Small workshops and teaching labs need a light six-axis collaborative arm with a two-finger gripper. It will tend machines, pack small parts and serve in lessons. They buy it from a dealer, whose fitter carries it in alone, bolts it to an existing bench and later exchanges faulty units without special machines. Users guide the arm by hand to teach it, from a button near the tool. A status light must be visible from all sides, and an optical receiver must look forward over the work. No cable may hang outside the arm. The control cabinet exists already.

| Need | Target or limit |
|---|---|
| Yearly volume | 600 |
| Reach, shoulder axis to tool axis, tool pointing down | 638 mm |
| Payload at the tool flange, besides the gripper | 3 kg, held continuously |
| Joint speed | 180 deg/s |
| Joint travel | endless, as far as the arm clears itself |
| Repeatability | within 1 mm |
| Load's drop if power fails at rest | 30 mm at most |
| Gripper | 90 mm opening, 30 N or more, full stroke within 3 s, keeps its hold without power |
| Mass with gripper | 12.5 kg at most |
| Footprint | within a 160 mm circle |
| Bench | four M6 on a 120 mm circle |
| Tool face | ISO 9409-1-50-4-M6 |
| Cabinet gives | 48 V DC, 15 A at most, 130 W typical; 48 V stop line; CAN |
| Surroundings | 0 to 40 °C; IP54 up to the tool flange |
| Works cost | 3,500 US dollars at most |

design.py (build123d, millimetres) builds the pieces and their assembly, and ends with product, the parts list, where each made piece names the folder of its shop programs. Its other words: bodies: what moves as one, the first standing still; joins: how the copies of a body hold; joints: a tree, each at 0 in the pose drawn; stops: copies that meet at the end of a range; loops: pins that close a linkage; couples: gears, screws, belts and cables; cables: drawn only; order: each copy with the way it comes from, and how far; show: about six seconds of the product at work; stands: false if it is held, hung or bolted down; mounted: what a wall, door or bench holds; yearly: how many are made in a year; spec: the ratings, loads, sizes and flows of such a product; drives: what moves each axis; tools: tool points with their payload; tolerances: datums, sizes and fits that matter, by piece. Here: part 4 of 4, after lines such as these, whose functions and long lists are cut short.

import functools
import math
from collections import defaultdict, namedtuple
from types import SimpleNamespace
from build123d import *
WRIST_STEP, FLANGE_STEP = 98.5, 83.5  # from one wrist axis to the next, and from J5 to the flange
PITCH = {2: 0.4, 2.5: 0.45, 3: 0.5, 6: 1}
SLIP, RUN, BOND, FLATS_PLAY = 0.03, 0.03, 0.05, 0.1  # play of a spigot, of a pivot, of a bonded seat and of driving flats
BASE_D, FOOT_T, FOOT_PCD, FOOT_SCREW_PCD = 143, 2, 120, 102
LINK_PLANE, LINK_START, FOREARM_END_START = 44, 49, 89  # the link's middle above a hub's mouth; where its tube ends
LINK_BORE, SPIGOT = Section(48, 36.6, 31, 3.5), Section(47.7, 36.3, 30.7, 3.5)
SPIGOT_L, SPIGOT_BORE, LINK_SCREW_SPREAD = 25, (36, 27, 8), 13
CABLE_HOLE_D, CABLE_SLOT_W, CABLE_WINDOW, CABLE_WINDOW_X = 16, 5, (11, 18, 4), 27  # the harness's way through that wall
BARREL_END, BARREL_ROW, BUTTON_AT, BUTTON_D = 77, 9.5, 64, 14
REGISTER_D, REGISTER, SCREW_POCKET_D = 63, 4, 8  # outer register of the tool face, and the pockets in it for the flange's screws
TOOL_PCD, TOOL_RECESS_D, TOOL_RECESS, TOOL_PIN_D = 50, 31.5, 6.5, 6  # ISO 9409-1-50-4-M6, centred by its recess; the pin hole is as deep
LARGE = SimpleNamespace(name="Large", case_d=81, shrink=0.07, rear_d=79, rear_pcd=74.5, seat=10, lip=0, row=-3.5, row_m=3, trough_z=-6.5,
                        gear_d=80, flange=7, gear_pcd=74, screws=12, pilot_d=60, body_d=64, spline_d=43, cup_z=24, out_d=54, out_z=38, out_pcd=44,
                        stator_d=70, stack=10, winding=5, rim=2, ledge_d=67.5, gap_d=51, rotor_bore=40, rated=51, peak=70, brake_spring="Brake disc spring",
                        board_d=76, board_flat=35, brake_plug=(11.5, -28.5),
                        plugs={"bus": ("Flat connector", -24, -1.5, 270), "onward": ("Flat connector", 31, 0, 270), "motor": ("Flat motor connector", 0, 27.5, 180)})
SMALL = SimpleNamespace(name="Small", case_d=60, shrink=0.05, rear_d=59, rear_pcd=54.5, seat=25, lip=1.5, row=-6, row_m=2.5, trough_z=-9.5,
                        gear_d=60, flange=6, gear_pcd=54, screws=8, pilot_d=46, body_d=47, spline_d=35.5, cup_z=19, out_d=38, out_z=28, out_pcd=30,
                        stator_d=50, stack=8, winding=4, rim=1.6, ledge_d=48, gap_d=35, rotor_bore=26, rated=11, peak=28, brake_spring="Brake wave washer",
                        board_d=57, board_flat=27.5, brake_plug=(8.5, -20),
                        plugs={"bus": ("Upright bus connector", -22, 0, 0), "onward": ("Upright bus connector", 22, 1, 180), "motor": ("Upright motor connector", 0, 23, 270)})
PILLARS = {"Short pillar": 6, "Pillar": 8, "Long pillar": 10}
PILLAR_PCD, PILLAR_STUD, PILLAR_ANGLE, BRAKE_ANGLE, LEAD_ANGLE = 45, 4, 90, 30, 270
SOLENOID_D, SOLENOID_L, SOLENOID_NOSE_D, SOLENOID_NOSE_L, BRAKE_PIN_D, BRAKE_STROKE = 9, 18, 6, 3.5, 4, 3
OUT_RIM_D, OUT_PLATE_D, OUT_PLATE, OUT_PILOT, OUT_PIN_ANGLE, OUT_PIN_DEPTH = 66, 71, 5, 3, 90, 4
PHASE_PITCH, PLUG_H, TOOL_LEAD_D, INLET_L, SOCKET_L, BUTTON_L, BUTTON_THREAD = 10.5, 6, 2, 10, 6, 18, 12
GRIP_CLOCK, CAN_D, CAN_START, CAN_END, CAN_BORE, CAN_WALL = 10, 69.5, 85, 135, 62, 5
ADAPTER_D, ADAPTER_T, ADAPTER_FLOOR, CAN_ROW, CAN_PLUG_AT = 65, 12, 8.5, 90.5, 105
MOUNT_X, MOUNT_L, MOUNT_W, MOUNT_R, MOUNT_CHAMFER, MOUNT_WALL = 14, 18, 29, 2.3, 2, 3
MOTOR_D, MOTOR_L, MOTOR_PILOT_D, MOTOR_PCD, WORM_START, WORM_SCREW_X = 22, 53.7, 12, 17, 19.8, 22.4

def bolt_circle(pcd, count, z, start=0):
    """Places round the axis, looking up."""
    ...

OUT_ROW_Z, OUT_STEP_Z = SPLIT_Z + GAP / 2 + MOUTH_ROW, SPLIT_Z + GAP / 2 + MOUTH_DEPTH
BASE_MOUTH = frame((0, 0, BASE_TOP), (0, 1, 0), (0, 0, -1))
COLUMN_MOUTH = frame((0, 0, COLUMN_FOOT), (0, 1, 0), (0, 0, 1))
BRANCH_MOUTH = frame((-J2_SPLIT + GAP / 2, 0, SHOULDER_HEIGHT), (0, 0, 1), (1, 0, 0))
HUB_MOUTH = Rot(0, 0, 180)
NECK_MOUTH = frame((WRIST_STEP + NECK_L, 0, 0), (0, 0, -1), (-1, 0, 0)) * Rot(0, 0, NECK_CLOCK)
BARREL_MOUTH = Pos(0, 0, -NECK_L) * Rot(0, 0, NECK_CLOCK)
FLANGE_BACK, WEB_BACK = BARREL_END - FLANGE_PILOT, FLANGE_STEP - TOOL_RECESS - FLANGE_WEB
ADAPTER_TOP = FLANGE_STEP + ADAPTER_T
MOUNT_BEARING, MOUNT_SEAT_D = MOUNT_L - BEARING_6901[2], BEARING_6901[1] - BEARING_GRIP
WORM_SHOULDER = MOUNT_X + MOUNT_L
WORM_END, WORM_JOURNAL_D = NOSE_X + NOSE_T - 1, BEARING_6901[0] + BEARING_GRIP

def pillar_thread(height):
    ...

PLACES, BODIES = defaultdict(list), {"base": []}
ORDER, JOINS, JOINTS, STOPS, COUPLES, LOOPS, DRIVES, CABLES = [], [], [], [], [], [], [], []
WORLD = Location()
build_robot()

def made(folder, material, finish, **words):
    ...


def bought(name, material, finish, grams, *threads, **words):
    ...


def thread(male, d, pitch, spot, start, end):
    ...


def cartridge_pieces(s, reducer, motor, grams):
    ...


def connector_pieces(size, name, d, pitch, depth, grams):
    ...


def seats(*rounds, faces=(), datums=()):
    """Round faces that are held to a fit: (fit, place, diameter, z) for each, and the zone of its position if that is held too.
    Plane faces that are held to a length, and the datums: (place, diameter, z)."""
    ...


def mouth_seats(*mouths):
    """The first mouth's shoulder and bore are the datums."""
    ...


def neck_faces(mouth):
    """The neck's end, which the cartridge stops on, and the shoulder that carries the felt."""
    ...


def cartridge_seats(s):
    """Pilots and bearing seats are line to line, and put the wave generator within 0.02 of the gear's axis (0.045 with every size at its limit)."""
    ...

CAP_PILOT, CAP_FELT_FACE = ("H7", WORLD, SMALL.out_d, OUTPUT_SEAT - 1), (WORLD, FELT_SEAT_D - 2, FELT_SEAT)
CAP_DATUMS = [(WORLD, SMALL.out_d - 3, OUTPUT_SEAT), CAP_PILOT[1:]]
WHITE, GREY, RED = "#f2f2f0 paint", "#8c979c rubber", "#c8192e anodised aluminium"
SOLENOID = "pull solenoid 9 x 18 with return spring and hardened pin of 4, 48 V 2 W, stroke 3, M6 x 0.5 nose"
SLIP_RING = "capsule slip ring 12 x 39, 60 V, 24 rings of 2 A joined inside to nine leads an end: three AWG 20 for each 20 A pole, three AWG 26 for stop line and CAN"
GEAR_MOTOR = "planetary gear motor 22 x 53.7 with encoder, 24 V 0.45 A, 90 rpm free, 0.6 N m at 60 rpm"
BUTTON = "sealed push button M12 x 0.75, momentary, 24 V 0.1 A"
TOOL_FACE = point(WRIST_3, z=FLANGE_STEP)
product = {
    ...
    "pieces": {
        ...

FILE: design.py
        "Arm hub": made("arm_hub", "aluminium A356", WHITE),
        "Upper arm tube": made("upper_arm_tube", "aluminium 6063-T6", WHITE),
        "Forearm tube": made("forearm_tube", "aluminium 6063-T6", WHITE),
        "Forearm end": made("forearm_end", "aluminium A356", WHITE),
        "Wrist housing": made("wrist_housing", "aluminium A356", WHITE),
        "Wrist lid": made("wrist_lid", "ABS", "#f2f2f0 plastic"),
        "Harness guard": made("harness_guard", "ABS", "black plastic"),
        "Tool barrel": made("tool_barrel", "aluminium 6061-T6", WHITE),
        "Tool flange": made("tool_flange", "aluminium 6061-T6", "aluminium"),
        # Both reducers are the usual full-length gear sets of their size, ordered in light housings slim enough for these barrels
        # Their pilots are h5, and their lengths from the seat to the output's face and to the cup's floor are ground to 0.05 either way.
        # They pass on 70 % of the motor's torque: 52 N m continuous and 73 peak at a large joint, 17 and 31 at a small one. The drives hold it to the gears' ratings.
        **cartridge_pieces(LARGE, "strain wave reducer size 17 high torque, 80 x 40, 100:1, hollow, with crossed roller output bearing for 100 N m, 51 N m average, 70 N m peak, 143 N m in a stop",
                           "frameless torque motor 70 x 10, bore 40, 48 V, 0.75 N m at 7.2 A continuous, 1.05 N m at 10 A peak, two AWG 20 leads a phase", (370, 200, 50, 89, 103, 66)),
        **cartridge_pieces(SMALL, "strain wave reducer size 14, 60 x 30, 100:1, hollow, with crossed roller output bearing for 40 N m, 11 N m average, 28 N m peak, 54 N m in a stop",
                           "frameless torque motor 50 x 8, bore 26, 48 V, 0.25 N m at 3.4 A continuous, 0.44 N m at 6 A peak, one AWG 20 lead a phase", (200, 90, 30, 40, 43, 29)),
        "Output flange": made("output_flange", "aluminium 7075-T6", "aluminium"),
        "Brake star": made("brake_star", "spring steel", "blackened steel"),
        "Brake washer": made("brake_washer", "spring steel", "blackened steel"),
        "Slip ring coupling": made("slip_ring_coupling", "silicone", "black rubber"),
        "Light board": made("light_board", "FR4", "green plastic"),
        "Tool board": made("tool_board", "FR4", "green plastic"),
        "Gripper board": made("gripper_board", "FR4", "green plastic"),
        "Gripper adapter": made("gripper_adapter", "aluminium 6061-T6", "black anodised aluminium"),
        "Gripper can": made("gripper_can", "aluminium 6061-T6", "aluminium"),
        "Gripper shell": made("gripper_shell", "aluminium A356", WHITE),
        "Head lid": made("head_lid", "aluminium 5052-H32", WHITE),
        "Motor mount": made("motor_mount", "aluminium 6061-T6", "aluminium"),
        "Worm": made("worm", "alloy steel 42CrMo4", "steel"),
        "Worm wheel": made("worm_wheel", "phosphor bronze", "bronze"),
        "Finger crank": made("finger_crank", "aluminium 6061-T6", RED),
        "Inner link": made("inner_link", "aluminium 6061-T6", RED),
        "Fingertip": made("fingertip", "aluminium 6061-T6", RED),
        "Finger pad": made("finger_pad", "rubber NBR", "#d8d8d4 rubber"),
        "Brake solenoid": bought(SOLENOID, "steel", "zinc steel", 7, thread(True, SOLENOID_NOSE_D, 0.5, WORLD, 0, -SOLENOID_NOSE_L)),
        "Brake pin": bought(SOLENOID, "steel", "steel", 2.5),
        "Slip ring case": bought(SLIP_RING, "PA6", "black plastic", 6),
        "Slip ring rotor": bought(SLIP_RING, "PA6 with gold-plated rings", "black plastic", 4),
        "Motor encoder ring": bought("magnetic encoder ring 35 x 30.5 on a hub with a bore of 20, 20 poles on its face", "steel", "dark grey plastic", 8),
        "Output encoder ring": bought("magnetic nonius encoder ring 29 x 2 on a hub 14 x 6 with a stop lip, absolute, 32 and 31 pole pairs on its face", "rubber ferrite on steel", "dark grey plastic", 6),
        "Shim ring": bought("shim ring DIN 988 3 x 6 x 0.3", "steel", "steel", 0.05),
        "Shaft seal": bought("rotary shaft seal G 20 x 26 x 4", "rubber NBR", "black rubber", 1.8),
        "V-ring": bought("V-ring seal V-14A", "rubber NBR", "black rubber", 0.6),
        "Brake lining": bought("friction washer 28 x 20.3 x 0.5, friction 0.3 dry and 0.12 oiled", "phenolic laminate", "dark grey plastic", 0.3),
        "Brake disc spring": bought("ball bearing disc spring 31.7 x 20.4 x 0.4, free height 1.15, 90 N", "spring steel", "blackened steel", 1.5, flexible=True),
        "Brake wave washer": bought("wave spring washer 20.2 x 25 x 0.3, free height 1.5, 35 N", "spring steel", "blackened steel", 0.4, flexible=True),
        "Preload wave washer": bought("wave spring washer for a 32 bearing bore, 26.4 x 31.6 x 0.3, free height 2", "spring steel", "blackened steel", 0.6, flexible=True),
        "Snap ring 20": bought("shaft snap ring SW 20 x 1.2, groove 19.2 x 1.3", "spring steel", "blackened steel", 1, flexible=True),
        "Snap ring 12": bought("shaft snap ring SW 12 x 1, groove 11.5 x 1.1", "spring steel", "blackened steel", 0.4, flexible=True),
        **{piece: bought(f"male-female hexagon standoff M2.5 x {height} + 4, 5 across flats, brass", "brass", "brass", round(0.18 * height, 1),
                         thread(True, 2.5, PITCH[2.5], WORLD, 0, -PILLAR_STUD), thread(False, 2.5, PITCH[2.5], WORLD, height, height - pillar_thread(height))) for piece, height in PILLARS.items()},
        "Flat connector": bought("latching side-entry board connector with its plug, 6 ways at 2.0 (Pico-Lock), 250 V, 5.5 A a way", "PA6", "black plastic", 0.8),
        "Flat motor connector": bought("latching side-entry board connector with its plug, 8 ways at 2.0 (Pico-Lock), 250 V, 5.5 A a way", "PA6", "black plastic", 1),
        "Upright bus connector": bought("latching upright board connector with its plug, 2 x 5 ways at 2.5 (Nano-Fit), 250 V, 5.5 A a way", "PA6", "black plastic", 2.4),
        "Upright motor connector": bought("latching upright board connector with its plug, 3 ways at 2.5 (Nano-Fit), 250 V, 7 A a way", "PA6", "black plastic", 1),
        "Gear motor": bought(GEAR_MOTOR, "steel", "steel", 78, *[thread(False, 2.5, PITCH[2.5], spot, 0, -4) for spot in bolt_circle(MOTOR_PCD, 4, 0)]),
        "Gear motor shaft": bought(GEAR_MOTOR, "steel", "steel", 2),
        "Worm bush": bought("flanged plain bush 6 x 8 x 4, flange 12, plastic", "filled PA6 with solid lubricant", "dark grey plastic", 0.22),
        "Joint socket": bought("push-pull socket 11 x 10, keyed, 60 V, 2 x 15 A with solder cups for 1.5 mm2 and 3 x 1 A", "PA6", "black plastic", 1.5),
        "Joint plug": bought("push-pull elbow plug 9.5 x 21.5 with cable collet, keyed, 60 V, 2 x 15 A with solder cups for 1.5 mm2 and 3 x 1 A", "PA6", "dark grey plastic", 4),
        "Flange socket": bought("flush push-pull socket 12 x 7 with collar, keyed, IP67 when open, 30 V, 4 x 1.5 A", "PA6", "black plastic", 1.2),
        "Flange plug": bought("push-pull elbow plug 9.5 x 22 with cable collet, keyed, 30 V, 4 x 1.5 A", "PA6", "dark grey plastic", 3),
        "Vent plug": bought("vent plug 3 x 2 with a water-repellent membrane", "PA6", "black plastic", 0.02),
        "Diamond pin": bought("diamond locating pin, hardened and ground, head 6 f7 x 4, press-in shank 6 m6 x 4", "steel", "steel", 1.5),
        "Button body": bought(BUTTON, "stainless steel", "chrome", 6, thread(True, 12, 0.75, WORLD, 0, -BUTTON_THREAD)),
        "Button": bought(BUTTON, "PC", "#f2f2f0 plastic", 0.5),
        **connector_pieces("M16", "panel connector M16 x 1.5, 5 pins with solder cups for 1.5 mm2, 60 V 16 A, IP67", 16, 1.5, INLET_L, 16),
        **connector_pieces("Tool", "panel socket M8 x 0.5, 6 pins, 30 V 1.5 A, IP67", 8, 0.5, SOCKET_L, 3.2),
        **connector_pieces("Gripper", "panel plug M8 x 0.5, 4 pins, 30 V 3 A, IP67", 8, 0.5, SOCKET_L, 4),
        **{f"Bearing {size} {ring} ring": {"bought": f"BEARING {size}"} for size in (6804, 6901) for ring in ("inner", "outer")},  # sealed on both sides (2RS)
        **{f"Dowel {size}": bought(f"hardened dowel pin ISO 8734 m6, {size}", "bearing steel 100Cr6", "steel", grams) for size, grams in (("3x16", 0.9), ("3x20", 1.1), ("3x30", 1.7), ("4x30", 3))},
        **{f"Dowel {size}": {"bought": f"ISO2338 {size}"} for size in ("3x6", "3x8")},
        **{piece: {"bought": f"{standard} {piece.split()[-1]}", **({"finish": "stainless steel"} if standard == "ISO10642" and "M3x10" not in piece else {})} for piece in PLACES
           for kind, standard in (("Cap screw", "ISO4762"), ("Countersunk screw", "ISO10642"), ("Set screw", "ISO4026")) if piece.startswith(kind)},
    },
    # Every screw and pillar in metal gets medium thread lock; those through ABS go in dry, with 0.2 N m. The wrist's output screws take 1.2 N m.
    # Mouths and necks are warmed to 80 C by a band heater to slide on or off their spigots, and are 0.026 to 0.07 (large) or 0.012 to 0.05 (small) tight when cold: no screw has play to close.
    # The radial M3 x 10 of the large joints are of class 10.9 and take 1.4 N m, 1750 N at least, and the fit adds 650 N at each: 480 N of friction at the least, 640 N as a rule.
    #   70 N m of tilt and of torque put 350 N on the worst, and a brake that drops in at speed 380 N.
    "bodies": BODIES,
    "joins": JOINS,
    "joints": JOINTS,
    "stops": STOPS,
    "loops": LOOPS,
    "couples": COUPLES,
    "drives": DRIVES,
    "tools": [{"on": "Tool flange-1", "at": TOOL_FACE, "payload_kg": 3}],
    # Supply, from the control box through the M16 connector in the base: the bus, 48 V DC, 130 W typical, limited to 15 A and latched off once the limit has held for 0.1 s
    #   (J2 and J3 at peak torque and full speed draw 14.5 A); the stop line, 48 V, fused at 1 A; and a CAN pair. The box has the resistor that takes what braking gives back.
    # Stop: the button opens the box's safety relay, which lets the drives brake for half a second and then cuts both bus and stop line. The stop line alone feeds
    #   the brake solenoids, gate drivers and controllers, and the motors can't feed it back: without it the bridges are off and all six pins drop.
    # Harness: 48 V and 0 V on three AWG 20 cores each, stop line, CAN high and low, from each drive board through its joint's slip ring (20 A), socket and elbow plug (15 A)
    #   to the next board: it bears the box's 15 A all the way to J6. Each core is crimped in a way of its own at a board, and a pole's three share one solder cup in
    #   inlet, socket and elbow plug, so there is no splice. J4 to J6 have their cases in the link that they turn, so the harness enters them at the output.
    # Drive boards: bus and slip ring plug in on three ways a pole (16.5 A; the large board has a plug of its own for the signals). Hybrid polymer capacitors carry the bridge's ripple.
    #   The bridge drives the motor through a keyed plug, with 10 A peak on two leads and ways a phase (large) or 6 A on one (small).
    #   No other plug on the board has its number of ways; the large one's two outer ways stay empty.
    #   From the stop line: the solenoid (two leads, low-side switch), 12 V for the gate drivers, 5 V for the
    #   nonius chip that reads the output's absolute angle, and 3.3 V for controller, CAN transceiver and the three linear Hall sensors that read the rotor's angle.
    # Light board: 12 V, a switched return and a signal on the aux plug of the J2 board, for the nine lamps of the ring and the receiver behind the window.
    # Tool board: four AWG 22 cores from the J6 board, and a fast 2 A fuse at its 3 A plug, ahead of all else. 48 V to 24 V, 1.5 A, through resettable fuses
    #   to the tool socket (two inputs, two outputs) and the flange socket; it reads the hand-guiding button (two leads).
    # Gripper board: 24 V and RS-485 from the flange socket or from the plug on the can, each behind its own diode; its bridge drives the gear motor (0.45 A, limited to 0.55) and reads its encoder.
    "cables": CABLES,
    "order": ORDER,
    "show": [
        {"move": {"J1": 35, "J2": 12, "J3": -14, "J4": -88}, "seconds": 1.1},
        {"move": {"grip": 650}, "seconds": 1.2},
        {"move": {"J1": -60, "J2": -25, "J3": -10, "J4": 20, "J5": 60, "J6": 180}, "seconds": 1.6},
        {"move": {"grip": 0}, "seconds": 1.2},
        {"move": {"J1": 0, "J2": 0, "J3": 0, "J4": 0, "J5": 0, "J6": 0}, "seconds": 1.2},
    ],
    "tolerances": {
        "Base": mouth_seats(BASE_MOUTH),
        "Shoulder housing": mouth_seats(COLUMN_MOUTH, BRANCH_MOUTH),
        "Arm hub": mouth_seats(HUB_MOUTH),
        "Forearm end": seats(CAP_PILOT, faces=[CAP_FELT_FACE], datums=[*CAP_DATUMS, (Pos(FOREARM_END_START + SPIGOT_L - 3, SPIGOT.width / 2), 0, 0)]),
        "Wrist housing": seats(("H6", NECK_MOUTH, SMALL.case_d, 15), CAP_PILOT, faces=[CAP_FELT_FACE, *neck_faces(NECK_MOUTH)], datums=CAP_DATUMS),
        "Tool barrel": seats(("H6", BARREL_MOUTH, SMALL.case_d, 15), ("H7", WORLD, SMALL.case_d, BARREL_END - 3),
                             faces=neck_faces(BARREL_MOUTH)[1:], datums=[neck_faces(BARREL_MOUTH)[0], (BARREL_MOUTH, SMALL.case_d, 15)]),
        "Output flange": seats(("h6", WORLD, LARGE.case_d + LARGE.shrink, OUT_ROW_Z + 4), ("H7", WORLD, LARGE.out_d, LARGE.out_z - 1),
                               faces=[(WORLD, OUT_PLATE_D + 4, OUT_STEP_Z)], datums=[(WORLD, CABLE_HOLE_D + 10, LARGE.out_z), (WORLD, LARGE.out_d, LARGE.out_z - 1)]),
        **cartridge_seats(LARGE),
        **cartridge_seats(SMALL),
        "Tool flange": seats(("H7", WORLD, TOOL_RECESS_D, FLANGE_STEP - 3), ("h8", WORLD, REGISTER_D, FLANGE_STEP - 2), ("H7", Pos(TOOL_PCD / 2, 0), TOOL_PIN_D, FLANGE_STEP - 3), ("h7", WORLD, SMALL.case_d - SLIP, FLANGE_BACK + 3)),
        "Gripper adapter": seats(("h7", WORLD, TOOL_RECESS_D - SLIP, FLANGE_STEP - 1), ("h7", WORLD, ADAPTER_D - SLIP, ADAPTER_TOP - 2)),
        "Gripper can": seats(("H7", WORLD, ADAPTER_D, ADAPTER_TOP - 2), faces=[(WORLD, CAN_D - 2, CAN_START)], datums=[(WORLD, CAN_BORE + 1.5, ADAPTER_TOP), (WORLD, ADAPTER_D, ADAPTER_TOP - 2)]),
        "Motor mount": seats(("JS6", WORLD, MOUNT_SEAT_D, MOUNT_L - 3), ("H7", WORLD, MOTOR_PILOT_D + SLIP, MOUNT_WALL / 2)),
        "Worm": seats(("js6", WORLD, WORM_JOURNAL_D, WORM_SHOULDER - 3)),
    },
    "stands": False,
    "mounted": ["Base-1", "Foot plate-1"],
    "spec": {
        "grams": 11200,
        "volts": 48, "watts": 130,
        "ip": 54,  # the arm up to its flange: the gripper's finger slot is open
        "mates": [["Tool flange-1", f"PCD {TOOL_PCD}"], ["Base-1", f"PCD {FOOT_PCD}"]],
    },
}
